**50-litre spraying quadcopter**

**Who needs it**
- Crop-spraying contractors and farm-machinery dealers. They treat steep, wet or small fields where a tractor does damage.
- A crew of two carries it on a pickup and refills it many times a day.

**What it is**
- A battery-powered quadcopter that carries and sprays liquid crop treatments.

**Performance**
- Payload: 50 litres.
- Spray rate: at least 20 litres a minute in total.
- Drop size adjustable in flight, from fine to coarse, at any spray rate.
- Supply: 48 V.
- Endurance: at least 5 minutes of hover from take-off with a full tank, keeping a fifth of the charge in reserve.
- Full thrust: at least 1.6 times the take-off weight.

**Size and mass**
- At most 55 kg with batteries and an empty tank.
- Ready to fly: within 3.25 m by 3.25 m, rotors included.
- Packed for the road: within 1.2 m by 1.2 m in plan, by hand and without tools.

**Duty and environment**
- Works up to 40 °C in sun, dust and its own spray, and is hosed down daily.
- Exposed power and signal connectors to IP67 (IEC 60529).
- Lands on rough ground with a full tank. One side of the landing gear must take 600 N sideways.

**Service**
- Batteries change in the field without tools.
- Everything that carries liquid below the airframe comes off without tools, so that it can be washed or exchanged.

**Volume and making**
- 4,000 a year.
- We and our regular suppliers cover machining, sheet and tube work, welding, forging, casting of all common kinds, extrusion, plastic and rubber moulding, composites, printing, coating and board assembly. Motors, sensors and batteries can be bought.

## Design

**What has to be lifted**

I size lift and endurance for the worst aircraft that the brief allows: 55 kg plus 50 kg of liquid. That is 1,030 N, or 257 N per rotor in hover. A thrust factor of 1.6 asks 412 N of each rotor, so I set full thrust at 441 N. That figure loads every arm, hinge and hub.

Rotor diameter decides the endurance. With 1,397 mm rotors each disc covers 1.53 m². Ideal hover power is 257^1.5/√(2 × 1.2 × 1.53) = 2.15 kW, or about 3.3 kW at a rotor efficiency of 0.65. Four rotors and 88% motor efficiency make 15 kW. Two 962 Wh packs, used to 80%, last 6.2 minutes; one pack would last little more than half that. Rotors of 1.1 m would shorten the arms, but power rises by 27% and the time falls to 4.8 minutes. So I take the large rotors and two packs. The rotor axes stand about 1,460 mm apart across the aircraft, which leaves some 60 mm between tips.

**Turning the rotors**

Hover at 105 kg needs about 16.5 N m at 1,900 rpm. Full thrust needs about 28 N m at 2,500 rpm. A geared motor would be smaller, but it puts an oiled gearbox in the spray. A direct outrunner 148 mm across gives 20 N m rated and 32 N m peak, so I use a bought stator and magnet ring in our own die-cast base and bell. Two sealed 6003 bearings carry the shaft, and a screw and washer under it take the thrust.

A rigid hub would pass the uneven lift of the two blades into the arm as a rocking moment on every turn. I let the hub teeter on a cross pin instead, with polyurethane buffers that stop it at 10.7°. The blades pivot on their own bolts, so they fold. They are moulded in PPS-GF40, which stays stiff when wet. At 2,500 rpm a blade of about 275 g pulls with 0.275 × 262² × 0.29 = 5.5 kN, or 22 MPa in its neck. The edge of its eye is worse, an estimated 75 MPa, still to be tested.

**Arms that fold past each other**

Folding the arms down fails at once: the motor is 540 mm from the hinge, and the hinge is 535 mm above the floor. So the arms swing level about upright pins, set 28 mm beside the arm's axis, which leaves its middle free for leads and hose.

At full thrust the hinge sees 441 N × 0.54 m = 238 N m. Its two bushes sit about 46 mm apart, so each takes 5.2 kN, or 43 MPa on 10 by 12 mm. A die-cast knuckle leads that moment into the hinge barrel through a gusset. Outboard, a jaw closes round the arm and a lever hooks over a pin, past its centre, so that the polyurethane pad's spring holds it shut.

The arm is a bought carbon tube, 50 by 2 mm. Where it leaves the knuckle it carries 194 N m, or 56 MPa. Aluminium of the same size would bear this too, but weighs about 450 g against 250 g. The slot for the leads weakens the tube where up to 89 N m remain; that section is still to be worked out.

**The frame between them**

A welded frame would be softest at the arm roots, where the moment is highest. I bolt and bond it: two extruded side beams of 50 by 88 mm, two extruded cross members, and four die-cast corners that are the same either way up, so one tool serves all four. At this volume dies for extrusion and casting are justified, and long straight pieces need little more than sawing and drilling. Most faces of the castings get 1 to 1.5° of draft, and bores are machined where a tube, bearing or pin seats.

The packs drop into a moulded cage behind the frame. Their 13.4 kg hang 105 mm off the rear cross member, which makes 14 N m per g, or 54 N m at full thrust with an empty tank. Two rows of screws 66 mm apart take it.

**The wet half**

The tank, pumps and legs form one module under the frame. The tank is rotationally moulded polyethylene with a 3 mm wall, since its recesses for batteries and pump motors and its deep sump would thin a blown wall unevenly. Its threads are on welded-on fittings. Eight M5 screws hang it from two square tubes welded between the rails. The loaded module, about 58 kg, hangs on two draw latches. The liquid's centre lies 38 mm ahead of them and the rear feet 100 mm behind, so at full thrust each carries some 740 N, against a rating of 3 kN.

Impeller pumps need a flow meter and have seals in the chemical. Hose pumps meter by their turns, and the liquid touches only the hose. Each moves about 30 ml a turn, so 400 rpm gives 12 litres a minute.

Nozzles tie drop size to flow. Spinning discs largely free it, so a 70 mm ribbed disc hangs under each rear motor on a folding stalk. A disc's torque is mass flow × speed × radius². With 0.15 N m it reaches about 16,000 rpm at 4.5 litres a minute, but only about 6,000 at 12. That is a real limit.

For the landing case, 600 N at the floor rolls a rail with 262 N m. Each of the two cross tubes takes half, about 84 MPa at the tank's screw holes. Welded 6061 yields not far above 100 MPa.

**Leads, hoses and sealing**

Each pack feeds two copper bars in the centre bay. From there 10 mm² leads run inside beam, corner and arm to a speed controller beside each motor. One loose turn in the stub and two in the tube pay out the length that folding needs. The controller's case is a finned die casting; its transistors give their heat through pads to ribs in the roof. The flight bus is separate from the spray bus, so a short in the wet gear stops only the spraying. Foam gaskets, grommets and membrane vents close the housings.

**Building and servicing it**

Beams and cross members are bolted first, then corners and arm stubs bonded in. Floor pan, nose and cage follow. Each motor and controller are plugged together on the bench and lowered into the arm as one. The arms are pinned on and wired while the bay is open; then deck, flight computer and hood close it. The module is built apart and latched on. In the field the batteries lift out. The module comes off after two latches, two hose couplings and one plug.

**Check against the brief**

- Payload: the tank should hold about 51.5 litres; to be tested by filling.
- Spray rate: 24 litres a minute by displacement; to be tested with a worn hose.
- Drop size at any rate: missed. The finest drops stop at about 9 litres a minute in total. At 12 litres a minute a disc needs 0.2 × 1,676 × 0.035² = 0.41 N m, so each must get a motor that gives this at 16,000 rpm, some 690 W, with heavier leads and fuses and a larger stalk head that still folds clear of the arm.
- Supply: met, 48 V.
- Endurance: 6.2 minutes calculated at the mass limit; to be tested.
- Thrust: 1.87 times the weight at 96 kg, and 1.71 at the mass limit; to be tested on a stand.
- Mass: 46 kg by budget, but a tally of the pieces with their heavy castings comes to about 53 kg, and the larger disc motors and their leads may add 1 kg. So close to 55, an estimate doesn't show that the limit is kept; to be weighed early, and the heaviest castings thinned if it's passed.
- Spread: met, about 2.92 by 2.86 m of the 3.25 m allowed.
- Packed: met, about 0.93 by 1.09 m against 1.2 m, but only if the front arms fold first. The open jaws set the length.
- Side load on landing: to be tested, with little margin beside the welds. The full tank's weight and the holes' notches must go into the sum first; if they use up the margin, the cross tubes need thicker walls.
- Landing with a full tank: not shown. Legs and rails must be worked out for the blow on rough ground, then drop-tested.
- Heat: I estimate about 130 °C in the transistors at rated current on a 40 °C day; to be tested. Windings and packs still need such a sum.
- Dust, spray and hosing: open until the housings have been hosed on trial. Air blows through the motors, so their windings must be ordered sealed against the chemicals.
- IP67: battery, supply, phase and payload connectors are rated, and so is the terrain radar's plug. The last two hang in the spray, where unrated ones would miss the need; both are still to be tested. The new plug at each stalk must be ordered in an IP67 version too, and then tested. Nose radar, camera, level sensor, valves and pump motors have no rating yet; they need moulded-in leads or rated plugs.
- Tool-free service: met for batteries, tank and pumps. Missed for the spray stalks and the hose ends that hang down to them, whose clips need pliers. Where hose and motor lead leave the arm, a quick coupling and a sealed plug must free the stalk by hand; that they clear the folded stalk is still to be checked. The hose inside the arm isn't below the airframe, so it may stay.

Two more points stay open. The cage's rear end sags an estimated 0.3 mm per g, to which the nylon's creep in the sun must be added. There is no wired emergency stop, and the buyer has yet to be asked about one; the remote disarms the motors, and the button on either pack switches both off. Nobody can safely reach that button past turning rotors, so the flight computer must stop them by itself. When the remote falls silent it lets the aircraft sink, and it cuts the motors once they have given less than half the empty weight in thrust for a second while the inertial sensor reads a steady 1 g. In low flight over a crop they carry the whole weight; tests must still show that it never takes such flight for standing. Blade flutter also needs a spin test.

I haven't drawn the larger disc motors or the stalks' couplings and plugs yet: the model below still has the small disc motors and the clipped hoses. Both hold up its release, and so do the open strength sums, the connectors without a rating and the tests of the automatic rotor stop.

design.py (build123d, millimetres) builds the pieces and their assembly, and ends with product, the parts list, where each made piece names the folder of its shop programs. Its other words: bodies: what moves as one, the first standing still; joins: how the copies of a body hold; joints: a tree, each at 0 in the pose drawn; stops: copies that meet at the end of a range; loops: pins that close a linkage; cables: drawn only; order: each copy with the way it comes from, and how far; show: about six seconds of the product at work; yearly: how many are made in a year; spec: the ratings, loads, sizes and flows of such a product; drives: what moves each axis; tools: tool points with their payload; balances: it walks, flies, swims or balances. Part 1 of 5:

FILE: design.py
"""50 litre spraying quadcopter: flight platform, four folding arms with teetering rotors, and the spray module. The nose points to +x."""

import functools
from math import acos, atan2, cos, degrees, hypot, radians, sin, sqrt, tan

from build123d import *


ADD, CUT, KEEP = Mode.ADD, Mode.SUBTRACT, Mode.INTERSECT
BOTH = (1, -1)
DRAFT, DIE_DRAFT, SHUT_DRAFT = 1, 1.5, 3.5  # mouldings, die castings, and openings in which the halves of a mould shut on each other
COVE, RIB_COVE, EDGE_BREAK = 1.2, 0.8, 0.4  # inside corners between moulded walls, and at the roots of ribs and bosses; cut edges
PITCH = {3: 0.5, 4: 0.7, 5: 0.8, 6: 1, 8: 1.25, 10: 1}  # M10 is the fine thread of hose fittings

# Centre frame. Platform pieces have z = 0 at the height of the arms.
ARM_Z = 535
BEAM_Y, BEAM_W, BEAM_H, BEAM_END = 185, 50, 88, 146
BEAM_SIDE, BEAM_TOP, BEAM_LAND = 2.5, 4, 6  # walls; the inner one thickens under the screws
TOP, BAY_Y = BEAM_H / 2, BEAM_Y - BEAM_W / 2
CROSS_X, CROSS_W, CROSS_TOP, PORT_Z = 92, 30, 3.6, 23
ROOT_X, SPIGOT_L = 206, 40  # middle of a corner's flange; its spigot
FRAME_BOLT = (120, 6)  # along the beam, and outboard of its middle
SOCKET_BOLT = -12  # behind the flange
PANEL_SCREW, PANEL_T, PANEL_SEAT = (126, 16), 7, 3.5
WINDOW_SCREWS = [(s * 38, z) for s in BOTH for z in (20, 10)]  # hold the panel beside the latch
LATCH_SCREWS = [(s * 21, z) for s in BOTH for z in (17, 6)]
HANDLE_X, HANDLE_H, HANDLE_BAR, HANDLE_W, HANDLE_TAB, HANDLE_SCREW = 95, 100, 24, 28, 5, (76, -15)
FOOT_X, FOOT_Y, FOOT_H, FOOT_SEAT, FOOT_SCREW, FOOT_EAR = 100, 180, 37, 2.5, 19, 4.5
PAN_T, PAN_SCREW, STANDOFF_HOLE = 1.2, (CROSS_X - 8, 120), 4.2
BAR_X, BAR_L, BAR_W, BAR_T, BAR_POST = (-52, -22), 220, 20, 2.5, 22  # copper bars
BAR_STUDS, BAR_FEET = (-100, -74, 0, 74, 100), (-48, 48)
POWER_BOARD, POWER_AT, POWER_SCREW, POWER_POST = (64, 160), (34, 0), (27, 43), 10
FLIGHT_BOARD, FLIGHT_AT, BOARD_T, BOARD_EDGE = (84, 76), (172, 0), 1.6, 5
DECK_T, DOME_H, DECK_IN, DECK_Y = 3, 73, 6, 143
LID_Y, BAY_SEAL, BAY_SEAL_T, BAY_SEAL_SET = BAY_Y + 5, (-83.5, 105), 1.5, 1  # deck and pan lap over the beams; the deck's foam gasket
LIMITER, LIMITER_HOLE, VIDEO_AT, VIDEO_SCREW, VIDEO_POST = (9, 6.4, 3, 14), 9.3, (165, -62), 41, 11
NOSE_X, NOSE_POSTS = 320, [(212, s * 128) for s in BOTH]
NOSE_SCREWS = [(CROSS_X + 7, y) for y in (-132, -45, 45, 132)]
CASE_SCREWS = [(x, s * 63) for x in (135, 240) for s in BOTH]
HOOD_POSTS = [(150, 82, 38), (150, -82, 38), (284, 40, 13), (284, -40, 13)]  # x, y, height
RADAR_X, RADAR_Z, RADAR_D, RADAR_L = 376, 15, 100, 136
RADAR_SCREWS = [(s * 30, z) for s in BOTH for z in (-8, 26)]
TRAY_Z, TRAY_POSTS = -61, [(296, s * 44, -36) for s in BOTH] + [(366, s * 44, -40) for s in BOTH]  # x, y, top
TERRAIN_X, CAMERA_X, SENSOR_SCREW = 328, 378, 18
ANTENNA_AT, ANTENNA_SCREW = (163, 179), 18
BATTERY, BATTERY_AT, BATTERY_TOP = (189, 139, 317), (-212, 74), 100
SOCKET_H, SOCKET_SCREW = 12, 36
CAGE_X, CAGE_Y, CAGE_WALL = (-316, -108), 149.3, 3
CAGE_SCREWS = [(s * y, t * 33) for s in BOTH for y in (16, 128) for t in BOTH]  # y, z on the rear cross member

# Arm. Stations run outward from the corner's flange.
ARM_ANGLE, TUBE_D, TUBE_WALL = 45, 50, 2
MOUTH, PIN, CLAMP, MOTOR = 24, 230, 304, 770
PIN_OFF, FORK_GAP, FORK_D, SEAT_D = 28, 58.6, 69, 58
TUBE_FROM, TUBE_TO = PIN + 22, MOTOR + 30
LUG_Z, LUG_T, JAW_W, JAW_D = 43, 10, 21, 79
LEVER_PIVOT, LEVER_GAP, LEVER_W, PAD_SQUEEZE = (19, 38.5), 21.6, 28, 0.7
ROLL, LEAN = 3, 3  # of the mount about its tube, and of the motor outward
SHELL_W, SHELL_END, SHELL_TOP, SHELL_WALL, SHELL_GAP = 36, 47, 54, 3, 0.2
SHELL_BOLTS, SHELL_BOLT_Z, SHELL_LUG = (-44, -10, -224), -35, 6
MOTOR_BOLT_X, MOTOR_BOLT_Z, KEEL_W, KEEL_L = 25, 40, 52, 68
MOTOR_LIMITER = (12, 8.2, 6.4)  # takes a motor bolt's preload past the nylon
BUMPER_SCREWS = (21, -43)
CLOCK_X, CABLE_X, HOSE_X = -27, -182, -92  # holes in the tube
ESC_X, ESC_L, ESC_W, ESC_Z, ESC_H = -143, 144, 74, 25.5, 27
ESC_EARS, ESC_EAR_Y, ESC_EAR_Z, ESC_POSTS = (-40, 31), (37.2, 40.2), 18.5, (62, 27)
ESC_LID_T, ESC_SEAL_T, ESC_SEAL_SET, ESC_SEAL_W = 2, 2, 1.4, 4  # the foam gasket, free and squeezed
COIL_PITCH, COIL_STARTS, LEAD_COIL_R, HOSE_COIL_R = 128, (36, PIN + 44), 17, 14.5  # slack for the fold
ESC_BOARD, ESC_BOARD_Z, LENS_X = (134, 64), 17, -56
ESC_BRIDGES, FET_Y, HEAT_RIBS, HEAT_RIB_W = (-8, 16, 40), 11, (13.75, -9.25), 7.5  # the three half bridges; the case's ribs lie over their drain tabs
GAP_PAD, GAP_PAD_SET = (72, 9, 1), 0.75  # a thermal pad, and its thickness when squeezed

# Motor: z runs along its axis from the middle of the arm.
MOTOR_D, BASE_Z, RING_Z, BELL_Z = 148, 65, (72, 113), 120
STATOR_D, STATOR_BORE, STATOR_Z, STATOR_TEETH, POLES = 136, 92, (80, 107), 36, 42
SHAFT_D, BEARING_D, BEARING_W, BEARING_Z, LIP_Z = 17, 35, 10, (50, 96), 109  # 6003
VANES, YOKE_SCREW = 24, (13, 13)
YOKE_L, YOKE_W, YOKE_H, YOKE_GAP, YOKE_FLOOR, TEETER_Z = 40, 62, 54, 46, 6, 45
BLADE_BOLT, BLADE_Z, ROOT_T, ROOT_D, SLIP_T, PLATE_T = 50, -16, 15, 40, 0.8, 4
WAVE_GAP = 0.7  # room for the wave washer that keeps a blade free of play
PLATE_GAP = ROOT_T + 2 * SLIP_T + WAVE_GAP
BUFFER_AT, BUFFER = (33, 13.6), (12, 9)
PROP_D = 1397
# From the pivot: span, leading edge, chord, thickness, pitch angle, rise, and how fast the section thins toward the trailing edge.
BLADE = [(26, ROOT_D / 2, ROOT_D, 12, 0, 0, 0.8), (48, 22, 49, 6.2, 10, 0.8, 0.5), (85, 30, 72, 6.3, 20, 3, 0.9), (135, 41, 102, 6.6, 20, 7, 2.6), (200, 41, 104, 6.6, 16, 11, 3.2), (300, 37, 91, 6.4, 13, 18, 3.2),
         (400, 33, 76, 5.9, 10, 25, 3.2), (500, 28, 61, 5.1, 9, 32, 3.2), (590, 23, 46, 4, 8, 39, 3.2), (628, 15, 36, 3, 7, 40, 3), (PROP_D / 2 - BLADE_BOLT, -4, 19, 2, 7, 36, 2)]
PARKED = [(-20, 10.5, (-8, -11)), (-114, 0, (2, 4)), (118, 9, (0, -3)), (41, 10.5, (2, -23))]

# Spray stalk: z runs up its axis from the pivot.
STALK_AT, STALK_LEAN, STALK_D, STALK_WALL = (-27, -71), 8, 42, 2.5
STALK_SCREWS, HORN = [(0, -62), (0, -168)], (21.1, 28.3)
SPRAY_MOTOR_D, SPRAY_MOTOR_Z, COLLAR_H, COLLAR_SCREW, DISC_D, DISC_RIBS = 44, (-245, -182), 17, 12, 70, 24
CHEEK_Y, KNOB_D, KNOB_THREAD = (22.6, 40), 42, 14

# Spray module, from the floor.
MODULE_X, RAIL_L, RAIL_Z, RAIL_W, RAIL_H = 38, 354, 437, 33, 34
LEG_D, LEG_WALL, LEG_BEND, LEG_SPLAY, SKID_Z = 28, 1.5, 56, 9, 14
LEG_OUT, LEG_IN, LEG_START, LEG_KNEE, ARCH_RISE = 71, 69, 72, 219, 168  # slopes in degrees, then lengths in the leg's plane
LEG_BOLTS, SLEEVE_L, SLEEVE_SCREW, ARCH_X = (85, 115), 88, (37, 19), 91
STRAP_W, STRAP_WALL, TANK_BOLT_Y, LEG_BOLT_HOLE = 30, 2, (-145, -95, 95, 145), 6.4
TANK_WALL, TANK_TOP, TANK_WING, TANK_FLOOR, TANK_Y, TANK_X = 3, 412.5, 214, 174, 340, (-147, 250)
NECK_X, NECK_AT, NECK_TILT, NECK_D, NECK_H, CAP_D, CAP_H = 5, (260, 370), 20, 112, 101, 121, 21
RECESS_X, RECESS_Y, RECESS_Z = (-111, -74), 162, 280  # room for the batteries and the pump motors
SUMP_X, SUMP_Y, SUMP_Z, OUTLET_Z, OUTLET_D, BARB_Y = -58, 42, 58, 98, 52, 10.5
PUMP_AT, PUMP_H, PUMP_BACK, HOSE_D, HOSE_WALL, HOSE_R, HOSE_Z = (-104, 114), 46, -58, 19, 3, 48, -24
ROLLER_D, ROLLER_L, ROLLER_R, ROLLERS, AXLE_D, CARRIER_T = 30, 30, 38, 3, 8, 2
TRACK_W, LEDGE_R = 27.5, 54.8  # two ledges keep the hose, 26.4 wide when flat, under the rollers' tread
ROLLER_BEARING_D, ROLLER_BEARING_W, AXLE_COLLAR = 16, 5, 10  # 688
PUMP_EARS, PUMP_SCREWS, GEARMOTOR_SCREW = [(55, 40), (55, -40), (0, 68), (0, -68)], [(63.5, 0), (-26, 63.5), (-26, -63.5), (-60.5, 0)], 14
VALVE_X = -228
SPRAY_BOARD, SPRAY_BOX, BOX_X, BOX_SCREW, GAUGE_X = (70, 96), (84, 110, 48), 44, 66, -28
LINE_D, LINE_BORE, TAIL_L = 14, 10, 16  # the spray line behind the valves, and its barbed tails

# Where the leads meet the boards
ESC_SUPPLY, ESC_BUS, ESC_PHASES, WIRE_HOLE, BUS_HOLE = (-35, 6), (-47, 0), [(x - 3.5, 0) for x in ESC_BRIDGES], 5.8, 1.1
POWER_IN, POWER_FLIGHT, POWER_PAYLOAD, POWER_ARMS, POWER_DISCS, POWER_PACKS = (-26.5, 0), (24.5, 4), (24.5, -14), (15, 74), (24.5, 28), (26, 58)
FLIGHT_PLUGS, FLIGHT_AERIALS, FLIGHT_RADIO = [(36, y) for y in (-22.5, -7.5, 7.5, 21.5)], (28, 31), (-24, 34)
SPRAY_IN, SPRAY_PUMPS, SPRAY_LEVEL, SPRAY_GAUGE = (27, 4), (-27, 12), (28, -14), (-24, 0)

AXES = {"X": Plane.YZ, "Y": Plane.XZ, "Z": Plane.XY}


def outline(corners):
    """A face through corners (u, v) or (u, v, radius)."""
    area = sum(a[0] * b[1] - a[1] * b[0] for a, b in zip(corners, [*corners[1:], corners[0]]))
    with BuildSketch() as sketch:
        Polygon(*[c[:2] for c in corners[::1 if area > 0 else -1]], align=None)
        for u, v, radius in (c for c in corners if len(c) > 2 and c[2]):
            fillet(sketch.vertices().sort_by_distance((u, v, 0))[0], radius)
    return sketch.face()


def rect(u0, u1, v0, v1, radius=0):
    return [(u0, v0, radius), (u1, v0, radius), (u1, v1, radius), (u0, v1, radius)]


def oblong(length, width, radius=0, at=(0, 0)):
    return rect(at[0] - length / 2, at[0] + length / 2, at[1] - width / 2, at[1] + width / 2, radius)


def across_u(corners):
    """Half an outline, completed by its image in the u axis."""
    return corners + [(c[0], -c[1], *c[2:]) for c in corners[::-1] if c[1]]


def across_v(corners):
    return corners + [(-c[0], *c[1:]) for c in corners[::-1] if c[0]]


def polar(radius, angle):
    return radius * cos(radians(angle)), radius * sin(radians(angle))


def four(u, v):
    return [(a * u, b * v) for a in BOTH for b in BOTH]


def station(along, start, end):
    """The plane at start that faces end. Sketches lie in (y, z) along X, (x, z) along Y and (x, y) along Z; the second value is the sign of v."""
    base, sign = AXES[along], -1 if along == "Y" else 1
    way = sign if end > start else -sign
    return Plane(base.z_dir * sign * start, base.x_dir, base.z_dir * way), way


def prism(corners, start, end, draft=0, along="Z", mode=ADD, edge=0):
    """Extrudes an outline from start to end, narrowing by the draft; edge rounds its far end."""
    plane, way = station(along, start, end)
    solid = Solid.extrude(outline([(c[0], way * c[1], *c[2:]) for c in corners]), (0, 0, abs(end - start)))
    if draft:
        solid = solid.draft(solid.faces().sort_by(Axis.Z)[1:-1], Plane.XY, draft)
    if edge:
        solid = solid.fillet(edge, solid.faces().sort_by(Axis.Z)[-1].edges())
    return add(plane * solid, mode=mode)


def twin(corners, low, high, draft, along="Z", mode=ADD, parting=0, edge=0):
    """Extrudes both ways from a parting plane."""
    with BuildPart() as both:
        for end in (low, high):
            prism(corners, parting, end, draft, along, edge=edge)
    return add(both.part, mode=mode)


def pegs(spots, d, start, end, draft=0, along="Z", mode=ADD):
    """Round bosses or holes, d across at start."""
    plane, way = station(along, start, end)
    height = abs(end - start)
    peg = Solid.make_cone(d / 2, d / 2 - height * tan(radians(draft)), height) if draft else Solid.make_cylinder(d / 2, height)
    return add([plane * Pos(u, way * v) * peg for u, v in spots], mode=mode)


def turned(profile, along="Z", mode=ADD, at=(0, 0, 0)):
    """Revolves corners (radius, station) about an axis."""
    plane = station(along, 0, 1)[0]
    return add(Pos(at) * (plane * revolve(Plane.XZ * outline(profile), Axis.Z, mode=Mode.PRIVATE).solid()), mode=mode)


def blend(builder, radius, pick=lambda edge: True):
    """Rounds the corners in which the last feature meets the piece."""
    fillet(builder.edges(Select.NEW).filter_by(pick), radius)


def level(z):
    """Picks the edges that lie at one height."""
    return lambda edge: all(abs((edge @ t).Z - z) < 0.01 for t in (0, 0.5, 1))


def upright(edge):
    return abs((edge % 0.5).Z) > 0.99


def hexagon(flats, at=(0, 0), turn=0):
    return [(at[0] + u, at[1] + v) for u, v in (polar(flats / sqrt(3), turn + 60 * k) for k in range(6))]


def bore(at, along, d, depth, **more):
    return dict(at=at, along=along, d=d, depth=depth, **more)


def tapped(at, along, thread, length):
    return bore(at, along, round(thread - PITCH[thread] + 0.01, 1), length + 3 * PITCH[thread], tap=thread, tap_depth=length)


def drill(holes):
    """Cuts drilled, reamed and tapped holes, each with the drill's point."""
    tools = []
    for hole in holes:
        r, deep = hole.get("ream", hole["d"]) / 2, hole["depth"]
        mouth = [(hole["tap"] / 2, 0), (hole["tap"] / 2, hole["tap_depth"]), (r, hole["tap_depth"])] if "tap" in hole else [(r, 0)]
        if "countersink" in hole:
            mouth = [(hole["countersink"] / 2, 0), (r, hole["countersink"] / 2 - r)]
        with BuildPart() as tool:
            turned([(0, 0), *mouth, (r, deep), (0, deep + 0.6 * r)])
        tools.append(Plane(hole["at"], z_dir=hole["along"]) * tool.part)
    add(tools, mode=CUT)


UP, DOWN, FORE, AFT, LEFT, RIGHT = (0, 0, 1), (0, 0, -1), (1, 0, 0), (-1, 0, 0), (0, 1, 0), (0, -1, 0)


# ---------------------------------------------------------------- centre frame

BEAM_SECTION = across_u([(BEAM_W / 2, TOP, 3), (-BEAM_W / 2, TOP, 0.5)])
BEAM_VOID = across_u([(BEAM_W / 2 - BEAM_SIDE, TOP - BEAM_TOP, 1), (BEAM_LAND - BEAM_W / 2, TOP - BEAM_TOP, 2), (BEAM_LAND - BEAM_W / 2, 17.5, 1), (BEAM_SIDE - BEAM_W / 2, 14.5, 1)])
WINDOW_X, HOSE_HOLE, COUPLING_SCREW, FLUSH_NUT = 48, (-52, 5), 17, (7, 9, 13)  # cable and hose ways; a rivet nut's shank, head and length
BEAM_NUTS = [*[((s * HANDLE_SCREW[0], HANDLE_SCREW[1], TOP), DOWN) for s in BOTH], *[((s * FOOT_X, FOOT_Y - BEAM_Y, -TOP), UP) for s in BOTH], *[((x, BEAM_W / 2, z), RIGHT) for x, z in LATCH_SCREWS]]
BEAM_HOLES = [hole for s in BOTH for hole in (
    *[bore((s * FRAME_BOLT[0], FRAME_BOLT[1], t * TOP), (0, 0, -t), 6.6, 7) for t in BOTH], bore((s * WINDOW_X, -BEAM_W / 2, 0), LEFT, 25, 6), bore((s * HOSE_HOLE[0], HOSE_HOLE[1], -TOP), UP, 20, 7),
    *[bore((s * PANEL_SCREW[0], BEAM_W / 2, t * PANEL_SCREW[1]), RIGHT, 5.5, 6) for t in BOTH], *[tapped((s * FOOT_X + t * FOOT_SCREW, FOOT_Y - BEAM_Y, -TOP), UP, 4, 6) for t in BOTH],
    *[bore((s * CROSS_X, BEAM_W / 2, t * PORT_Z), RIGHT, 11, 6) for t in BOTH], *[tapped((s * HOSE_HOLE[0] + t * COUPLING_SCREW, HOSE_HOLE[1], -TOP), UP, 4, 6) for t in BOTH],
    *[bore((s * CROSS_X, -BEAM_W / 2, t * PORT_Z), LEFT, 6.6, BEAM_LAND + 2) for t in BOTH])] + [bore(at, way, FLUSH_NUT[0], 6, countersink=FLUSH_NUT[1]) for at, way in BEAM_NUTS] + [
    bore((x, BEAM_W / 2, z), RIGHT, 2.9, 6) for x, z in WINDOW_SCREWS]


def make_side_beam():
    """Extruded box; +y is outboard."""
    with BuildPart() as beam:
        prism(BEAM_SECTION, -BEAM_END, BEAM_END, along="X")
        prism(BEAM_VOID, -BEAM_END, BEAM_END, along="X", mode=CUT)
        drill(BEAM_HOLES)
    return beam.part


CROSS_SECTION = oblong(CROSS_W, BEAM_H, 2)
PORT = [(13.2, 1, 1), (6, 1, 1), (3, 5.4, 2)]
CROSS_VOIDS = [across_v([(u, s * (PORT_Z + v), r) for u, v, r in PORT[::-1]] + [(13.2, s * (TOP - CROSS_TOP), 1)]) for s in BOTH] + [
    across_v([(u, -PORT_Z + v, r) for u, v, r in PORT[::-1]] + [(u, PORT_Z - v, r) for u, v, r in PORT])] + [oblong(4.6, 4.6, 2.2, (0, s * PORT_Z)) for s in BOTH]
SOCKET_X = CROSS_X + 3
CROSS_HOLES = [hole for s in BOTH for hole in (
    *[tapped((0, s * BAY_Y, t * PORT_Z), (0, -s, 0), 6, 22) for t in BOTH], bore((-DECK_IN, s * DECK_Y, TOP), DOWN, 3.5, 6),
    *[bore((SOCKET_X - CROSS_X, s * (BATTERY_AT[1] + t * SOCKET_SCREW), TOP), DOWN, 3.5, 6) for t in BOTH], bore((PAN_SCREW[0] - CROSS_X, s * PAN_SCREW[1], -TOP), UP, 3.5, 6))] + [
    bore((x - CROSS_X, y, -TOP), UP, 3.5, 6) for x, y in NOSE_SCREWS] + [bore((CROSS_W / 2, 0, 0), AFT, 20, CROSS_W + 3)] + [
    bore((CROSS_W / 2, y, z), AFT, FLUSH_NUT[0], 6, countersink=FLUSH_NUT[1]) for y, z in CAGE_SCREWS]


def make_cross_member():
    """Extruded, with two screw ports."""
    with BuildPart() as member:
        prism(CROSS_SECTION, -BAY_Y, BAY_Y, along="Y")
        for void in CROSS_VOIDS:
            prism(void, -BAY_Y, BAY_Y, along="Y", mode=CUT)
        drill(CROSS_HOLES)
    return member.part


def on_arm(x, y, *more):
    """A place on the front left corner, measured along and across its arm."""
    x, y = x - ROOT_X, y - BEAM_Y
    return (x + y) / sqrt(2), (y - x) / sqrt(2), *more


FLANGE_W, CORNER_Y, SPIGOT_WEB = 84, 150, 7
OUTSIDE, SPIGOT_Y, SPIGOT_Z = BEAM_Y + BEAM_W / 2, BEAM_Y + BEAM_W / 2 - BEAM_SIDE - 0.2, TOP - BEAM_TOP - 0.15
CORNER_HOLES = [*[bore((x, y, s * TOP), (0, 0, -s), 6.6, TOP + 1) for x, y in ((SOCKET_BOLT, 0), on_arm(FRAME_BOLT[0], BEAM_Y + FRAME_BOLT[1])) for s in BOTH],
                *[tapped(on_arm(PANEL_SCREW[0], SPIGOT_Y, s * PANEL_SCREW[1]), (-sqrt(0.5), -sqrt(0.5), 0), 5, 10) for s in BOTH],
                *[tapped(on_arm(ANTENNA_AT[0], ANTENNA_AT[1] + t * ANTENNA_SCREW, s * TOP), (0, 0, -s), 4, 11) for s in BOTH for t in BOTH],
                *[bore(on_arm(*ANTENNA_AT, s * TOP), (0, 0, -s), 6, 11) for s in BOTH]]  # antenna lead above, drain below


def corner_room():
    """The hollow of a corner, open toward the middle of the frame."""
    web = SPIGOT_Y - SPIGOT_WEB
    with BuildPart() as room:
        prism(rect(-41, 130, -TOP + 6.5, TOP - 6.5), -150, -5, 0.8, "X")
        prism(rect(-42, 20, -TOP + 2.5, TOP - 2.5, 6), -150, -5, 0.8, "X")
        prism([(-5, -33), on_arm(ROOT_X - 26.5, OUTSIDE - 5.5), on_arm(BEAM_END + 10, OUTSIDE - 5.5), on_arm(BEAM_END + 2, web), on_arm(60, web), (-150, 116), (-150, -37)], -TOP, TOP, mode=KEEP)
        pegs([(0, 0)], 57.4, -4, -20, DIE_DRAFT, "X", CUT)
        turned([(28.8, -6), (32.3, -6), (31.7, 8), (29.3, 8)], "X")
        pegs([(0, 0)], TUBE_D - 0.5, -21, MOUTH, 0.6, "X")
    return room.part


LADDER_Y, CHANNEL_Y = (on_arm(BEAM_END + x, OUTSIDE)[1] for x in (19, 8))


def ladder():
    """Pockets and a channel that lighten the corner's side."""
    with BuildPart() as pockets:
        for k in range(5):
            prism(oblong(6, 12.5, 1.5, (LADDER_Y, 16 * (k - 2))), 10, -30, DIE_DRAFT, "X")
        prism(oblong(6, 76.5, 1.5, (CHANNEL_Y, 0)), 10, -30, DIE_DRAFT, "X")
        prism([on_arm(BEAM_END, OUTSIDE - 2.6), on_arm(ROOT_X, OUTSIDE - 2.6), (30, 60), on_arm(BEAM_END, OUTSIDE + 40)], -TOP, TOP, mode=KEEP)
    return pockets.part


def make_frame_corner(machined=True):
    """Joins a side beam to an arm stub. x runs along the arm from the flange; it is the same either way up.
    Epoxy fills the gap round its spigot, whose flanges and web pass the arm's moment into the beam's walls in shear, 3 MPa at full thrust."""
    with BuildPart() as corner:
        twin([on_arm(BEAM_END, OUTSIDE + 0.4), on_arm(BEAM_END + 25, OUTSIDE + 0.4), (0, FLANGE_W / 2, 2), (0, -FLANGE_W / 2, 2), on_arm(ROOT_X + 24.4, CORNER_Y), on_arm(BEAM_END, CORNER_Y, 2)], -TOP, TOP, DRAFT, edge=1)
        twin([on_arm(BEAM_END + 3, SPIGOT_Y), on_arm(BEAM_END - SPIGOT_L, SPIGOT_Y, 3), on_arm(BEAM_END - SPIGOT_L, BAY_Y + BEAM_LAND + 0.5, 3), on_arm(BEAM_END + 3, BAY_Y + BEAM_LAND + 0.5)], -SPIGOT_Z, SPIGOT_Z, 0.6, edge=1.2)
        turned([(0, -2), (36.5, -2), (35.5, 11, 3), (29, MOUTH), (0, MOUTH)], "X")
        add([corner_room(), ladder()], mode=CUT)
        if machined:
            turned([(0, -21), (TUBE_D / 2, -21), (TUBE_D / 2, MOUTH - 0.6), (TUBE_D / 2 + 0.6, MOUTH), (0, MOUTH)], "X", CUT)
            drill(CORNER_HOLES)
    return corner.part


def make_side_panel():
    """Covers the beam's screws; the latch shows through its window. z runs outboard."""
    face = across_u([(135, 23.5, 2), (100, 29), (-100, 29), (-135, 23.5, 2)])
    screws = four(*PANEL_SCREW)
    with BuildPart() as panel:
        prism(face, 0, PANEL_T, 12)
        prism(rect(face[0][0] - 2, face[0][0] + 0.2, -4, 4), 0, 2, DRAFT)  # land for the gate
        with BuildPart(mode=CUT):
            prism([(u * 0.98, v * 0.89) for u, v, *_ in face], 0, PANEL_T - 2.4, 12)
            for x, y in screws:
                prism(oblong(22, 18, 3, (x * 1.04, y * 1.2)), PANEL_T, -1, 2, mode=CUT)
            prism(rect(-32.2, 32.2, -34, 34), PANEL_T, -1, 2, mode=CUT)
            prism(rect(-43.6, 43.6, 5, 34, 3), PANEL_T, -1, 2, mode=CUT)
        with BuildPart():  # raised rim
            prism(across_u([(133.4, 22, 1), (100, 27.4), (-100, 27.4), (-133.4, 22, 1)]), PANEL_T, PANEL_T + 0.8, 15)
            prism(across_u([(131.6, 20.2), (100, 25.2), (-100, 25.2), (-131.6, 20.2)]), PANEL_T + 0.8, PANEL_T, 15, mode=CUT)
            prism(oblong(2 * BAIL_X + 12, 70), PANEL_T + 0.8, PANEL_T, 15, mode=CUT)
        for s in BOTH:
            prism(oblong(72, 2.4, 0, (s * 76, 0)), PANEL_T, PANEL_T + 0.8, 20)
        prism(rect(-29.5, 29.5, -32, 24, 3), PANEL_T + 1, -1, 2, mode=CUT)
        pegs([(s * 32.8, y) for s in BOTH for y in (15, 24.4)], 3, 0, PANEL_T - 2.4, 2, mode=CUT)  # cores the screws' bosses
        for spots, head, shank in ((screws, 10.4, 5.6), (WINDOW_SCREWS, 7.4, 4)):
            pegs(spots, head, PANEL_T + 0.8, PANEL_SEAT, 2, mode=CUT)
            pegs(spots, shank, PANEL_SEAT, 0, DRAFT, mode=CUT)
    return panel.part


HANDLE_Y = 176  # its inboard face
HANDLE_HOLES = [(s * HANDLE_SCREW[0], BEAM_Y + HANDLE_SCREW[1] - HANDLE_Y) for s in BOTH]


def arch(inset, floor):
    """The handle seen from the side, so much smaller all round."""
    x, h, bar = HANDLE_X, HANDLE_H, HANDLE_BAR
    outer = [(x - inset, floor), (x - inset, h - 30 - 0.4 * inset, 14 - inset), (x - 38 - 0.4 * inset, h - inset, 14 - inset)]
    inner = [(x - 49 + 0.4 * inset, h - bar + inset, 8 + inset), (x - 35 + inset, h - bar - 13 + 0.4 * inset, 8 + inset), (x - 35 + inset, floor)]
    return outer + [(-u, *rest) for u, *rest in outer[::-1]] + [(-u, *rest) for u, *rest in inner[::-1]] + inner


def make_carry_handle():
    """Origin on top of the beam, in the handle's inboard face."""
    with BuildPart() as handle:
        prism(arch(0, -8), 0, HANDLE_W, DRAFT, "Y", edge=4)
        prism(rect(-100, 100, -10, 0), -1, 40, along="Y", mode=CUT)
        with BuildPart(mode=CUT) as pockets:
            prism(arch(3, HANDLE_TAB), 0, HANDLE_W - 4.4, DRAFT, "Y")
            for x in (-30, 0, 30):
                prism(oblong(2.6, 40, 0, (x, HANDLE_H - 12)), HANDLE_W, -1, 0.5, "Y", CUT)
            prism(oblong(220, 2.6, 0, (0, 36)), HANDLE_W, -1, 0.5, "Y", CUT)
            corners = [edge for edge in pockets.edges() if (edge @ 0.5).Y > 1]
            add([pocket.fillet(COVE, [edge for edge in corners if edge in pocket.edges()]) for pocket in pockets.solids()], mode=Mode.REPLACE)
        prism(arch(8, 12), HANDLE_W, HANDLE_W - 1.2, 20, "Y", CUT, edge=RIB_COVE)
        for s in BOTH:
            prism(oblong(31, HANDLE_TAB + 0.5, 0, (s * (HANDLE_X - 17.5), HANDLE_TAB / 2 - 0.25)), 0, LID_Y + 0.3 - HANDLE_Y, DRAFT, "Y")
        prism(rect(-100, 100, -10, 0), -20, 1, along="Y", mode=CUT)
        pegs(HANDLE_HOLES, 5.6, 0, HANDLE_TAB + 1, DRAFT, mode=CUT)
    return handle.part


def make_platform_foot():
    """Stands on the module's rail, where its screw's head finds a hole. Origin under the beam."""
    seat, ears = FOOT_SEAT - FOOT_H, [(s * FOOT_SCREW, 0) for s in BOTH]
    with BuildPart() as foot:
        turned([(16.5, 0), (16.5, -3.5, 1), (14, -6, 2), (12, -FOOT_H + 1.5), (10.5, -FOOT_H), (4.6, -FOOT_H), (4.5, seat), (2.7, seat), (3, 0), (5.2, 0), (5.8, seat + 2.5), (9.2, seat + 2.5), (11.2, 0)])
        for s in BOTH:
            prism(across_u([(s * 12, 6), (s * (FOOT_SCREW + 5), 4.6, 4)]), 0, -FOOT_EAR, 2)
        pegs(ears, 4.5, 0, -FOOT_EAR, 0.5, mode=CUT)
    return foot.part


PAN_LEAD, PLUG_THREAD = (50, -110), 20  # the payload socket
POWER_POSTS = [(POWER_AT[0] + x, POWER_AT[1] + y) for x, y in four(*POWER_SCREW)]
INSULATORS = [(x, y) for x in BAR_X for y in BAR_FEET]
PAN_OUTLINE = oblong(2 * CROSS_X - 1, 2 * LID_Y, 6)
PAN_HOLES = [*[(x, y, 4.6) for x, y in four(*PAN_SCREW)], *[(x, y, 5.5) for x, y in INSULATORS], *[(x, y, STANDOFF_HOLE) for x, y in POWER_POSTS], (*PAN_LEAD, PLUG_THREAD + 0.4)]


def flat_piece(corners, holes, thickness):
    with BuildPart() as piece:
        with BuildSketch():
            add(outline(corners))
            for x, y, d in holes:
                with Locations((x, y)):
                    Circle(d / 2, mode=CUT)
        extrude(amount=thickness)
    return piece.part


def make_floor_pan():
    """Bedded in sealant on the beams and cross members."""
    return flat_piece(PAN_OUTLINE, PAN_HOLES, PAN_T)


BAR_OUTLINE, BAR_HOLES = oblong(BAR_W, BAR_L, 3), [(0, y, 5.5) for y in BAR_FEET] + [(0, y, 5) for y in BAR_STUDS]


def make_bus_bar():
    return flat_piece(BAR_OUTLINE, BAR_HOLES, BAR_T)


def make_power_board():
    return bare_board(POWER_BOARD, four(*POWER_SCREW))


def make_flight_board():
    return bare_board(FLIGHT_BOARD)


NOSE_PLAN = [(228, 149, 8), (252, 74, 14), (NOSE_X, 70, 10)]
DECK_SCREWS = four(CROSS_X - DECK_IN, DECK_Y)
FLIGHT_POSTS, FLIGHT_POST = [(FLIGHT_AT[0] + x, FLIGHT_AT[1] + y) for x, y in four(FLIGHT_BOARD[0] / 2 - BOARD_EDGE, FLIGHT_BOARD[1] / 2 - BOARD_EDGE)], 7
DECK_LEAD, GASKET_T, GASKET_SET = (229, 0), 2.5, 1.7  # the foam gasket, free and squeezed
DECK_WAYS = {"camera": (3, -5.8, 4), "supply": (-5, 0, 6), "nose": (6, 0, 4), "terrain": (3, 5.8, 4), 1: (-3, 6.3, 4), -1: (-3, -6.3, 4)}  # each lead's hole in the grommet
WINDOW_WAYS = {"red": (3.5, 4.2, 7), "black": (3.5, -4.2, 7), "bus": (-4.5, 5, 4), "small": (-4.5, -5, 4)}  # in a beam's grommet
MEMBER_WAYS = {"supply": (0, -4, 6), 1: (4.5, 3.5, 4), -1: (-4.5, 3.5, 4)}  # in the front member's
PACK_WAYS, PACK_NOTCH, PACK_LEAD_Z = {"red": (9, 9), "black": (-9, 9), "bus": (0, 4)}, (34, 13), 6.6  # a battery's leads and their notch in the deck
STUD_HOLE, STUD_LIFT = 7, 4  # the hood's studs snap into grommets
BAY_GASKET, BAY_OPENING = rect(*BAY_SEAL, -LID_Y, LID_Y, 2), rect(BAY_SEAL[0] + 4.5, BAY_SEAL[1] - 6, -BAY_Y - 0.5, BAY_Y + 0.5, 1)


def dome(inset):
    with BuildPart() as body:
        prism(rect(-78 + inset, 100 - inset, -128 + inset, 128 - inset, 24 - inset), 0, DOME_H + 2, 2)
        prism(oblong(274 - 2.8 * inset, 342 - 2.8 * inset, 93 - 1.4 * inset, (16, 0)), 0, DOME_H - inset, 45, mode=KEEP, edge=2 * COVE * bool(inset))
        if inset:
            blend(body, 2 * COVE)
        prism(rect(-27 + inset, 43 - inset, -138 + inset, 138 - inset, 7 - inset), 0, 33 - inset, 5, edge=COVE)
        blend(body, COVE, lambda edge: (edge @ 0.5).Z > 1)
    return body.part


def pack_notches():
    """Where the batteries' leads pass the dome's rear wall."""
    with BuildPart() as notches:
        for s in BOTH:
            prism(oblong(18, PACK_NOTCH[0], 0, (-78, s * BATTERY_AT[1])), 0, PACK_NOTCH[1], SHUT_DRAFT)
    return notches.part


def make_top_deck():
    """Closes the centre bay and the nose, and carries the flight computer. Origin on top of the frame."""
    with BuildPart() as deck:
        prism(across_u([(BAY_SEAL[0], 120), (-96, 130, 3), (-96, LID_Y, 4), (132, LID_Y, 4), (145, 149), (186, 149), (188, 145.4), (219, 145.4), (221, 149), (228, 149, 2), *NOSE_PLAN[1:]]), 0, DECK_T, 2)
        add(dome(0))
        blend(deck, COVE, level(DECK_T))
        add(dome(2.2), mode=CUT)
        pegs(FLIGHT_POSTS, 6.6, DECK_T - 1, DECK_T + FLIGHT_POST, DRAFT)
        blend(deck, RIB_COVE)
        pegs(FLIGHT_POSTS, 2.35, DECK_T + FLIGHT_POST, 1.4, 0.5, mode=CUT)
        pegs(CASE_SCREWS, 7.4, 1, -8, DRAFT)
        blend(deck, RIB_COVE)
        pegs(CASE_SCREWS, 7, DECK_T, DECK_T + GASKET_SET, DRAFT)
        pegs(CASE_SCREWS, 2.85, DECK_T + GASKET_SET, -8, 0.5, mode=CUT)
        for x, y, height in HOOD_POSTS:
            outer, inner, lean = (15 + height / 14) / 2, (10.4 + height / 14) / 2, (height - DECK_T) * tan(radians(2))
            turned([(0, 0), (outer + 2, 0), (outer + 2, DECK_T), (outer, DECK_T, COVE), (outer - lean, height), (0, height)], at=(x, y, 0))
            turned([(0, 0), (inner, 0), (inner - lean, height - 3, 0.4), (STUD_HOLE / 2, height - 3), (STUD_HOLE / 2, height), (0, height)], mode=CUT, at=(x, y, 0))
        pegs(DECK_SCREWS + NOSE_POSTS, 4.6, 0, DECK_T, mode=CUT)
        pegs([DECK_LEAD], 22, 0, DECK_T, 2, mode=CUT)
        add(pack_notches(), mode=CUT)
        with BuildPart(mode=CUT) as bed:  # of the gasket
            prism(rect(BAY_SEAL[0] - 1, BAY_SEAL[1] + 0.5, -LID_Y - 1, LID_Y + 1), 0, BAY_SEAL_SET)
            prism([(0.997 * u, 0.998 * v, radius) for u, v, radius in BAY_OPENING], 0, BAY_SEAL_SET, mode=CUT)
            fillet(bed.edges().filter_by(level(BAY_SEAL_SET)), BAY_SEAL_SET / 2)
    return deck.part


def gasket(corners, opening, thickness, holes=()):
    with BuildPart() as ring:
        add(flat_piece(corners, holes, thickness))
        prism(opening, 0, thickness, mode=CUT)
    return ring.part


def make_bay_gasket():
    return gasket(BAY_GASKET, BAY_OPENING, BAY_SEAL_T)


CASE_X, CASE_Y, CASE_H, CASE_WALL, CASE_FLANGE, GASKET_EYE = (112, 262), 55, 32, 2.4, 3, 7.2
CASE_RIM = across_u([(CASE_X[0] - 3, CASE_Y + 15.5, 8), (CASE_X[1] - 14, CASE_Y + 15.5, 6), (CASE_X[1] + 3, CASE_Y, 6)])
CASE_VENT, BREATHER_HOLE = (126, 0), 6.4
GASKET_HOLE = rect(CASE_X[0] + 4, CASE_X[1] - 4, -CASE_Y + 3, CASE_Y - 3, 6)


def make_computer_case():
    """Origin on its gasket. A membrane in its roof lets the outside pressure through to the barometer."""
    with BuildPart() as case:
        for inset, mode in ((0, ADD), (CASE_WALL, CUT)):
            with BuildPart(mode=mode) as body:
                prism(rect(CASE_X[0] + inset, CASE_X[1] - inset, -CASE_Y + inset, CASE_Y - inset, 10 - inset), 0, 40, 3)
                prism([(100, -1), (100, CASE_H - inset), (188, CASE_H - inset, 30), (270, 9 - inset), (270, -1)], -60, 60, along="Y", mode=KEEP)
                blend(body, COVE + CASE_WALL - inset)
                if mode == ADD:
                    prism(CASE_RIM, 0, CASE_FLANGE, 3)
                    blend(body, COVE, level(CASE_FLANGE))
        pegs(CASE_SCREWS, 3.9, 0, CASE_FLANGE, mode=CUT)
        pegs([CASE_VENT], BREATHER_HOLE, CASE_H - CASE_WALL, CASE_H, mode=CUT)
    return case.part


def make_computer_gasket():
    return gasket(CASE_RIM, GASKET_HOLE, GASKET_T, [(x, y, GASKET_EYE) for x, y in CASE_SCREWS])


# x, half the width, height of the crown, height of the shoulder
HOOD = [(88, 108, 121, 100), (140, 106, 111, 91), (200, 100, 98, 79), (256, 92, 84, 66), (305, 85, 70, 55), (342, 80, 56, 43)]
HOOD_EDGE = [(94, 124), (98, 104), (146, 73, 6), (180, 78), (188, 85, 6), (203, 87, 20), (236, 77, 8), (247, 60), (256, 22, 5), (318, 22, 6), (337, 50), (339, 70)]
HOOD_WALL, HOOD_TOP = 2.6, 119


def hood_body(inset):
    sections = []
    for x, half, crown, shoulder in HOOD:
        half, crown, shoulder = half - inset, crown - 1.04 * inset, shoulder - 0.5 * inset
        corners = across_v([(half + 3, 10), (half, shoulder, 14 - inset), (half - 24 + 0.5 * inset, crown - 3.5, 30 - inset)])
        sections.append(Plane.YZ.offset(x) * outline(corners[:3] + [(0, crown + 0.3, 200)] + corners[3:]))
    return Solid.make_loft([section.outer_wire() for section in sections])


def under_hood():
    """All that lies below the hood's rim."""
    with BuildPart() as below:
        prism([(40, 160), (92, 160), *HOOD_EDGE, (345, 160), (400, 160), (400, -40), (40, -40)], -160, 160, along="Y")
    return below.part


def hood_room():
    with BuildPart() as room:
        add(hood_body(HOOD_WALL))
        for x, y, height in HOOD_POSTS:
            with BuildPart(mode=CUT):
                pegs([(x, y)], 8, 125, TOP + height + STUD_LIFT, 0.6)
                pegs([(x, y)], 2.9, TOP + height + STUD_LIFT, 125, 0.5, mode=CUT)
    return room.part


def make_nose_hood():
    with BuildPart() as hood:
        add(hood_body(0))
        add(hood_room(), mode=CUT)
        add(under_hood(), mode=CUT)
        prism(rect(80, 120, -60, 60), HOOD_TOP, 130, mode=CUT)  # land for the sprue
    return hood.part


SOCKET_BOLT_AT = (ROOT_X + SOCKET_BOLT / sqrt(2), BEAM_Y + SOCKET_BOLT / sqrt(2))
NOSE_FLOOR, NOSE_CHIN = -TOP - 3, TRAY_POSTS[0][2]
TUB_WALL = 2.2
VIDEO_SCREWS, VIDEO_Z = [(VIDEO_AT[0] + s * VIDEO_SCREW, VIDEO_AT[1]) for s in BOTH], NOSE_FLOOR + TUB_WALL + VIDEO_POST


def nose_face(z):
    return NOSE_X - (TOP - z) * tan(radians(DRAFT))


NOSE_HOLES = [bore((NOSE_X, y, z), AFT, 4.5, 7) for y, z in RADAR_SCREWS] + [bore((NOSE_X, 0, 9), AFT, 12, 7)]


TUB_BACK = CROSS_X + CROSS_W / 2 + 0.4
TUB_LIP = rect(CROSS_X + 1, TUB_BACK + 8, -140, 140, 3)  # lies under the cross member


def tub_mouth():
    """The tub is open toward the cross member, between two tapering returns of its side walls."""
    with BuildPart() as mouth:
        prism(TUB_LIP, -TOP, TOP, -SHUT_DRAFT)
    return mouth.part


def make_nose_tub(machined=True):
    """Runs from the front cross member to the radar, and closes the front corners."""
    with BuildPart() as tub:
        for inset, mode in ((0, ADD), (TUB_WALL, CUT)):
            with BuildPart(mode=mode) as body:
                plan = [(228 - 0.7 * inset, 149 - inset, 8 - inset), (252 - 0.7 * inset, 74 - inset, 14 + inset), (NOSE_X - inset, 70 - inset, 10 - inset)]
                prism(across_u([(TUB_BACK + inset, 149 - inset, 6 - inset), *plan]), TOP, NOSE_FLOOR - 1, DRAFT)
                prism([(60, 50), (60, NOSE_FLOOR + inset), (270 - 0.4 * inset, NOSE_FLOOR + inset, 7 - inset), (283 - 0.4 * inset, NOSE_CHIN + inset, 5 + inset), (330, NOSE_CHIN + inset), (330, 50)], -160, 160, along="Y", mode=KEEP)
                blend(body, COVE + TUB_WALL - inset)
        add(tub_mouth(), mode=CUT)
        prism(TUB_LIP, -TOP, NOSE_FLOOR, SHUT_DRAFT)
        prism([(TUB_BACK + 4, -TOP), (TUB_BACK + 7, NOSE_FLOOR + TUB_WALL), (TUB_BACK + 9, NOSE_FLOOR + TUB_WALL), (TUB_BACK + 9, -TOP)], -141, 141, along="Y", mode=CUT)  # the lip runs out into the floor
        for s in BOTH:
            x, y = SOCKET_BOLT_AT
            prism([(x - 8, s * (y + 8), 7), (x + 10, s * (y + 4), 7), (x + 20, s * 147), (x - 8, s * 147)], TOP, TOP + 3, 3)
        pegs(NOSE_POSTS, 17, NOSE_FLOOR + 1, TOP - 11, 1.5)
        blend(tub, COVE)
        pegs(NOSE_POSTS, 8.6, TOP - 12, TOP, DRAFT)
        pegs(NOSE_POSTS, 12, NOSE_FLOOR, TOP - 14, 1.5, mode=CUT)
        pegs(NOSE_POSTS, 3.4, TOP, TOP - 14, 0.5, mode=CUT)
        chin = [(x, y) for x, y, _ in TRAY_POSTS[:2]]
        pegs(chin, 8.6, NOSE_CHIN + 1, NOSE_CHIN + 13, DRAFT)
        blend(tub, RIB_COVE)
        pegs(chin, 3.4, NOSE_CHIN, NOSE_CHIN + 13, 0.5, mode=CUT)
        pegs(VIDEO_SCREWS, 7.4, NOSE_FLOOR + 1, VIDEO_Z, DRAFT)
        blend(tub, RIB_COVE)
        pegs(VIDEO_SCREWS, 2.85, VIDEO_Z, NOSE_FLOOR + TUB_WALL, 0.5, mode=CUT)
        pegs(NOSE_SCREWS, 4.6, NOSE_FLOOR, -TOP, mode=CUT)
        pegs([(SOCKET_BOLT_AT[0], s * SOCKET_BOLT_AT[1]) for s in BOTH], LIMITER_HOLE, TOP, TOP + 3, mode=CUT)
        pegs([(258, 0)], 14, NOSE_FLOOR, NOSE_FLOOR + 3, 2, mode=CUT)  # sensor leads
        if machined:
            drill(NOSE_HOLES)
    return tub.part


TRAY_SCREWS = [(x, s * SENSOR_SCREW) for x in (TERRAIN_X, CAMERA_X) for s in BOTH]


def make_sensor_tray():
    with BuildPart() as tray:
        for inset, mode in ((0, ADD), (2.5, CUT)):
            with BuildPart(mode=mode) as body:
                prism(rect(270 + inset, 397 - inset, -62 + inset, 62 - inset, 6 - inset), TRAY_Z - 23, TRAY_Z - inset, 3, edge=COVE + 2.5 - inset)
                with BuildPart():
                    for x, y, top in TRAY_POSTS:
                        prism(oblong((26 if x < NOSE_X else 46) - 2 * inset, 20 - 2 * inset, 5 - inset / 2, (x, y)), TRAY_Z - 4, top - inset, 5, edge=1)
                blend(body, COVE)
        pegs([(x, y) for x, y, _ in TRAY_POSTS] + TRAY_SCREWS, 4.6, TRAY_Z - 5, 0, mode=CUT)
        pegs([(284, 0)], 14, TRAY_Z - 3, TRAY_Z + 1, 2, mode=CUT)
    return tray.part


CAGE_EDGE = [(-325, 44), (-290, 52), (-268, 64, 4), (-263, 64), (-260, 25), (-170.5, 25), (-169, TOP + 3), (-100, TOP + 3), (-100, -81), (-198, -83, 40), (-325, -56)]
CATCH = rect(BATTERY_AT[0] - 17, BATTERY_AT[0] + 17, -14, -5, 1)
LEDGE_Z, CAGE_PLAY, LEDGE_RIBS, CATCH_Y = CAGE_EDGE[4][1], 0.25, (23, 35), 144.3
CAGE_ARCH = [(CAGE_X[0] + 3, -95), (CAGE_X[0] + 6, -56), (CAGE_X[0] + 30, -TOP), (CAGE_X[1] - 6, -TOP), (CAGE_X[1] - 6, -95)]  # under the divider
CAGE_NOTCH = [(-134, -95), (-128, -TOP, 6), (128, -TOP, 6), (134, -95)]  # hoses pass under the front wall
GUARD_AT = (-150, 170)
CAGE_SEAT, CAGE_PAD, CAGE_HOLE = -CROSS_X - CROSS_W / 2, 16, 5.8  # the rear cross member's face, and the pads that lie on it
CAGE_BOLTS = [(-SOCKET_BOLT_AT[0], SOCKET_BOLT_AT[1]), (-FRAME_BOLT[0], BEAM_Y + FRAME_BOLT[1])]


def cage_inside(z):
    """Where the front wall's inner face lies."""
    return CAGE_X[1] - CAGE_WALL + 0.28 - (71 - z) * tan(radians(0.6))


def guard_gussets(side):
    x = GUARD_AT[0] + 18
    with BuildPart() as gussets:
        for y in (-10, 10):
            prism(rect(x - 1, x + 20, side * GUARD_AT[1] + y - 1.3, side * GUARD_AT[1] + y + 1.3), TOP + 2, TOP + 32, 0.7)
        prism([(x - 1, TOP), (x - 1, TOP + 31), (x + 18, TOP + 6), (x + 18, TOP)], -200, 200, along="Y", mode=KEEP)
    return gussets.part

def make_battery_cage():
    """Each battery slides down between twelve ribs and rests on their tops, about 4 deep on all four sides. Only its outer latch catches.
    Two rows of screws in the front wall pass the batteries' weight and its moment to the rear cross member."""
    w, (x0, y0), (back, front) = CAGE_WALL, BATTERY_AT, CAGE_X
    end, side = BATTERY[0] / 2 - 1 + CAGE_PLAY, BATTERY[1] / 2 - 1 + CAGE_PLAY
    with BuildPart() as divider:
        prism(rect(back + 1.6, front - 1.6, -2.2, 2.2), -60, TOP, 0.5)
        with BuildPart():
            for s, t in four(1, 1):
                for x in LEDGE_RIBS:  # staggered, so that no two meet across the wall
                    prism(oblong(3.4, y0 - side, 0, (x0 + t * (x + 3 * s), s * (y0 - side) / 2)), -TOP - 1, LEDGE_Z, 0.5)
        blend(divider, RIB_COVE, upright)
        prism([(back, LEDGE_Z), (front - 50, LEDGE_Z, 40), (front - 6, TOP - 1), (front, TOP - 1), (front, 50), (back, 50)], -8, 8, along="Y", mode=CUT)  # rises as a gusset to the upper screws
        prism(oblong(2 * LEDGE_RIBS[0] - 11, 20, 0, (x0, 0)), LEDGE_Z + 1, CATCH[0][1], 2, mode=CUT)  # clears the inner latches
        prism(CAGE_ARCH, -8, 8, along="Y", mode=CUT)
    with BuildPart() as cage:
        twin(rect(*CAGE_X, -CAGE_Y, CAGE_Y, 10), -90, 70, 0.6, parting=TOP)
        prism(rect(CAGE_X[0] + w - 0.28, CAGE_X[1] - w + 0.28, -CAGE_Y + w - 0.28, CAGE_Y - w + 0.28, 10.28 - w), 71, -91, 0.6, mode=CUT)
        add(divider.part)
        blend(cage, COVE, upright)
        with BuildPart():  # guide ribs
            for s, t in four(1, 1):
                for x in LEDGE_RIBS:
                    prism(rect(x0 + t * x - 2, x0 + t * x + 2, *sorted((s * (y0 + side), s * (CAGE_Y - 1.6)))), -84, LEDGE_Z, 0.5)
                for x1, x2, foot in ((back + 1.6, x0 - end, -62), (x0 + end, front - 1.6, -TOP - 1)):
                    prism(rect(x1, x2, s * y0 + t * 35 - 2, s * y0 + t * 35 + 2), foot, LEDGE_Z, 0.5)
                prism(rect(x0 + t * 8 - 2, x0 + t * 8 + 2, *sorted((s * (CATCH_Y - 0.7), s * (CAGE_Y - 1.6)))), -84, LEDGE_Z - 1, 0.5)  # the barb hooks into the window across these
        blend(cage, RIB_COVE, upright)
        prism(CAGE_EDGE, -160, 160, along="Y", mode=KEEP)
        prism(CAGE_NOTCH, front - 12, front + 1, along="X", mode=CUT)
        pegs(CAGE_SCREWS, CAGE_PAD, front - 1.5, CAGE_SEAT, 5, "X")
        pegs(CAGE_SCREWS, CAGE_HOLE, CAGE_SEAT, front - 5, DRAFT, "X", CUT)
        for s in BOTH:
            with BuildPart() as ear:
                prism([(-168, s * (CAGE_Y - 2)), (-112, s * (CAGE_Y - 2)), (-110, s * 202, 6), (-180, s * 202, 6), (-208, s * 184, 6), (-206, s * 166, 6), (-174, s * 160)], TOP, TOP + 3, 3)
                prism(oblong(40, 30, 5, (GUARD_AT[0], s * GUARD_AT[1])), TOP + 2, TOP + 35, 3, edge=3)  # guard posts
                blend(ear, COVE)
                add(guard_gussets(s))
            prism(oblong(34.6, 24.6, 3.2, (GUARD_AT[0], s * GUARD_AT[1])), TOP, TOP + 32.3, 3, mode=CUT, edge=COVE)
            pegs([(x, s * y) for x, y in CAGE_BOLTS], LIMITER_HOLE, TOP, TOP + 3, mode=CUT)
            prism(CATCH, s * (CAGE_Y + 1), s * (CATCH_Y - 1), 2, "Y", CUT)
    return cage.part


# ---------------------------------------------------------------- folding arm

STUB_PIN, STUB_CLAMP, STUB_ROOT = PIN - MOUTH, CLAMP - MOUTH, -46
STUB_END, STUB_WAIST = STUB_CLAMP + JAW_W / 2, 126
STUB_BORE = [(22, STUB_ROOT), (21.55, 0), (22.6, 10), (23.6, STUB_WAIST - 6), (28, 144), (SEAT_D / 2 + 0.2, STUB_END)]
FORK_PAD, FORK_SEAT, SPOT_D = 37.5, 36.2, 19  # the pads are spot-faced for the pin's head and washer
STUB_HOLES = [bore((STUB_PIN, PIN_OFF, 40), DOWN, 9.8, 82, ream=10.03), bore((SOCKET_BOLT - MOUTH, 0, 26), DOWN, 6.6, 54),
              *[bore((STUB_CLAMP + 7, 0, s * LUG_Z), AFT, 4.8, 15, ream=5) for s in BOTH]]


def make_arm_stub(machined=True):
    """Root tube with the hinge fork and the cradle in which the spread arm lies. It is the same either way up."""
    with BuildPart() as cheeks:
        prism(rect(140, STUB_END - JAW_W + 2, -FORK_D / 2, FORK_D / 2), 0, 44, DIE_DRAFT, "Y")
        prism([(148, 0), (168, 26, 20), (STUB_PIN - 8, 43, 12), (STUB_PIN + 12, 43, 12), (STUB_PIN + 32, 14, 20), (STUB_END - JAW_W - 2, 4), (STUB_END - JAW_W, 0)], -40, 40, mode=KEEP)
    with BuildPart() as pads:
        twin(oblong(26, 2 * FORK_PAD, 2, (STUB_PIN, 0)), -16, 44, DIE_DRAFT, "Y")
        prism(rect(STUB_PIN - 14, STUB_PIN + 14, -12, 41, 12), -40, 40, mode=KEEP)
    with BuildPart() as lugs:
        twin(oblong(LUG_T, 110, 0, (STUB_CLAMP, 0)), -20, 20, DIE_DRAFT, "Y")
        prism(oblong(2 * LUG_T, 40, 0, (STUB_CLAMP, 0)), -LUG_Z - 6.9, LUG_Z + 6.9, mode=KEEP)
        with BuildPart(mode=KEEP):
            pegs([(0, s * LUG_Z) for s in BOTH], 15, STUB_CLAMP - 8, STUB_CLAMP + 8, along="X")
            prism(across_u([(0, LUG_Z + 2), (-6.5, LUG_Z + 2), (-14, 30)]), STUB_CLAMP - 8, STUB_CLAMP + 8, along="X")
    with BuildPart() as stub:
        turned([(0, STUB_ROOT), (24, STUB_ROOT), (TUBE_D / 2 - 0.15, STUB_ROOT + 1.5), (TUBE_D / 2 - 0.15, 0), (26.2, 0.6), (26.2, STUB_WAIST - 10, 30), (FORK_D / 2 - 0.3, 158, 30),
                (FORK_D / 2 - 0.3, STUB_END - 0.6), (FORK_D / 2 - 2, STUB_END), (0, STUB_END)], "X")
        prism([(166, 0), (163, 45), (STUB_END + 1, 45), (STUB_END + 1, 0)], -40, 40, mode=CUT)
        add([cheeks.part, pads.part, lugs.part])
        prism(oblong(STUB_END - 160, FORK_GAP + 2.4, 0, (STUB_END / 2 + 84, 0)), 46, 0, DIE_DRAFT, "Y", CUT)
        turned([(0, STUB_ROOT), *STUB_BORE, (0, STUB_END)], "X", CUT)
        if machined:
            for s in BOTH:
                pegs([(STUB_PIN, PIN_OFF)], SPOT_D, s * FORK_SEAT, s * 40, mode=CUT)
            drill(STUB_HOLES)
    return stub.part


BARREL_H, GUSSET_Z, KNUCKLE_END = 57.4, 27, CLAMP - PIN + 26
KNUCKLE_SEAT, KNUCKLE_BORE = TUBE_FROM - PIN, TUBE_D + 0.2
KNUCKLE_CORE = [(21.1, 0), (21.8, KNUCKLE_SEAT), (24, KNUCKLE_SEAT), (24.75, KNUCKLE_END)]  # runs through the gusset, so that a folded arm's leads lie on the round barrel
KNUCKLE_HOLES = [bore((0, PIN_OFF, BARREL_H / 2), DOWN, 11.8, BARREL_H + 4, ream=12), bore((46, 28, 0), RIGHT, 4, 6)]  # the small one takes the glue


def make_arm_knuckle(machined=True):
    """Socket for the carbon tube. The gusset leads the arm's whole bending moment into the hinge barrel beside it."""
    band = CLAMP - PIN
    with BuildPart() as gusset:
        twin([(2, PIN_OFF + 10), (38, 27), (38, 8, 4), (12, 8, 3), (1, 19)], -GUSSET_Z, GUSSET_Z, DIE_DRAFT, edge=1)
        for s in BOTH:
            prism([(11.4, 18, 2), (11.4, 31, 1.5), (33, 24.2, 1.5), (33, 18, 2)], s * GUSSET_Z, s * 3, DIE_DRAFT, mode=CUT)
    with BuildPart() as knuckle:
        turned([(0, 9), (22.2, 9), (27.7, 14), (27.7, band - 13), (SEAT_D / 2, band - 11), (SEAT_D / 2, band + 15), (31, band + 16), (31, KNUCKLE_END - 1), (29.5, KNUCKLE_END), (0, KNUCKLE_END)], "X")
        add(gusset.part)
        turned([(0, KNUCKLE_CORE[0][1]), *KNUCKLE_CORE, (0, KNUCKLE_END)], "X", CUT)
        for s in BOTH:
            pegs([(0, PIN_OFF)], 23, 0, s * BARREL_H / 2, DIE_DRAFT)
            pegs([(0, PIN_OFF)], 10.6, s * BARREL_H / 2, 0, DIE_DRAFT, mode=CUT)
        if machined:
            turned([(0, KNUCKLE_SEAT), (KNUCKLE_BORE / 2, KNUCKLE_SEAT), (KNUCKLE_BORE / 2, KNUCKLE_END - 0.5), (KNUCKLE_BORE / 2 + 0.5, KNUCKLE_END), (0, KNUCKLE_END)], "X", CUT)
            drill(KNUCKLE_HOLES)
    return knuckle.part


def make_arm_tube():
    """Origin under the motor."""
    with BuildPart() as tube:
        pegs([(0, 0)], TUBE_D, TUBE_FROM - MOTOR, TUBE_TO - MOTOR, along="X")
        pegs([(0, 0)], TUBE_D - 2 * TUBE_WALL, TUBE_FROM - MOTOR, TUBE_TO - MOTOR, along="X", mode=CUT)
        pegs([(CLOCK_X, 0)], 6.2, -30, 30, along="Y", mode=CUT)
        prism(oblong(40, 24, 11, (CABLE_X, 0)), 0, 30, mode=CUT)
        prism(oblong(36, 18, 8, (HOSE_X, 0)), 0, -30, mode=CUT)
    return tube.part


JAW_GROOVE, JAW_BAND, JAW_EYE = LUG_T + 0.8, 35.5, 15
JAW_HEEL = [(0, -LUG_Z - JAW_EYE / 2), (12, -LUG_Z - 4, 10), (30, -25), (10, -30), (0, -LUG_Z)]
JAW_STEP, JAW_HORN = [(0.6, JAW_D / 2 + 0.05), (10, JAW_D / 2 + 0.6)], [(9, 30), (9, 48.5), (LEVER_PIVOT[0] + 7, 47.5, 6), (33, 21)]
JAW_HOLES = [bore((12, 0, -LUG_Z), AFT, 5.1, 25), bore((12, *LEVER_PIVOT), AFT, 5.1, 25), bore((0, JAW_D / 2, 0), RIGHT, 3.2, 6)]
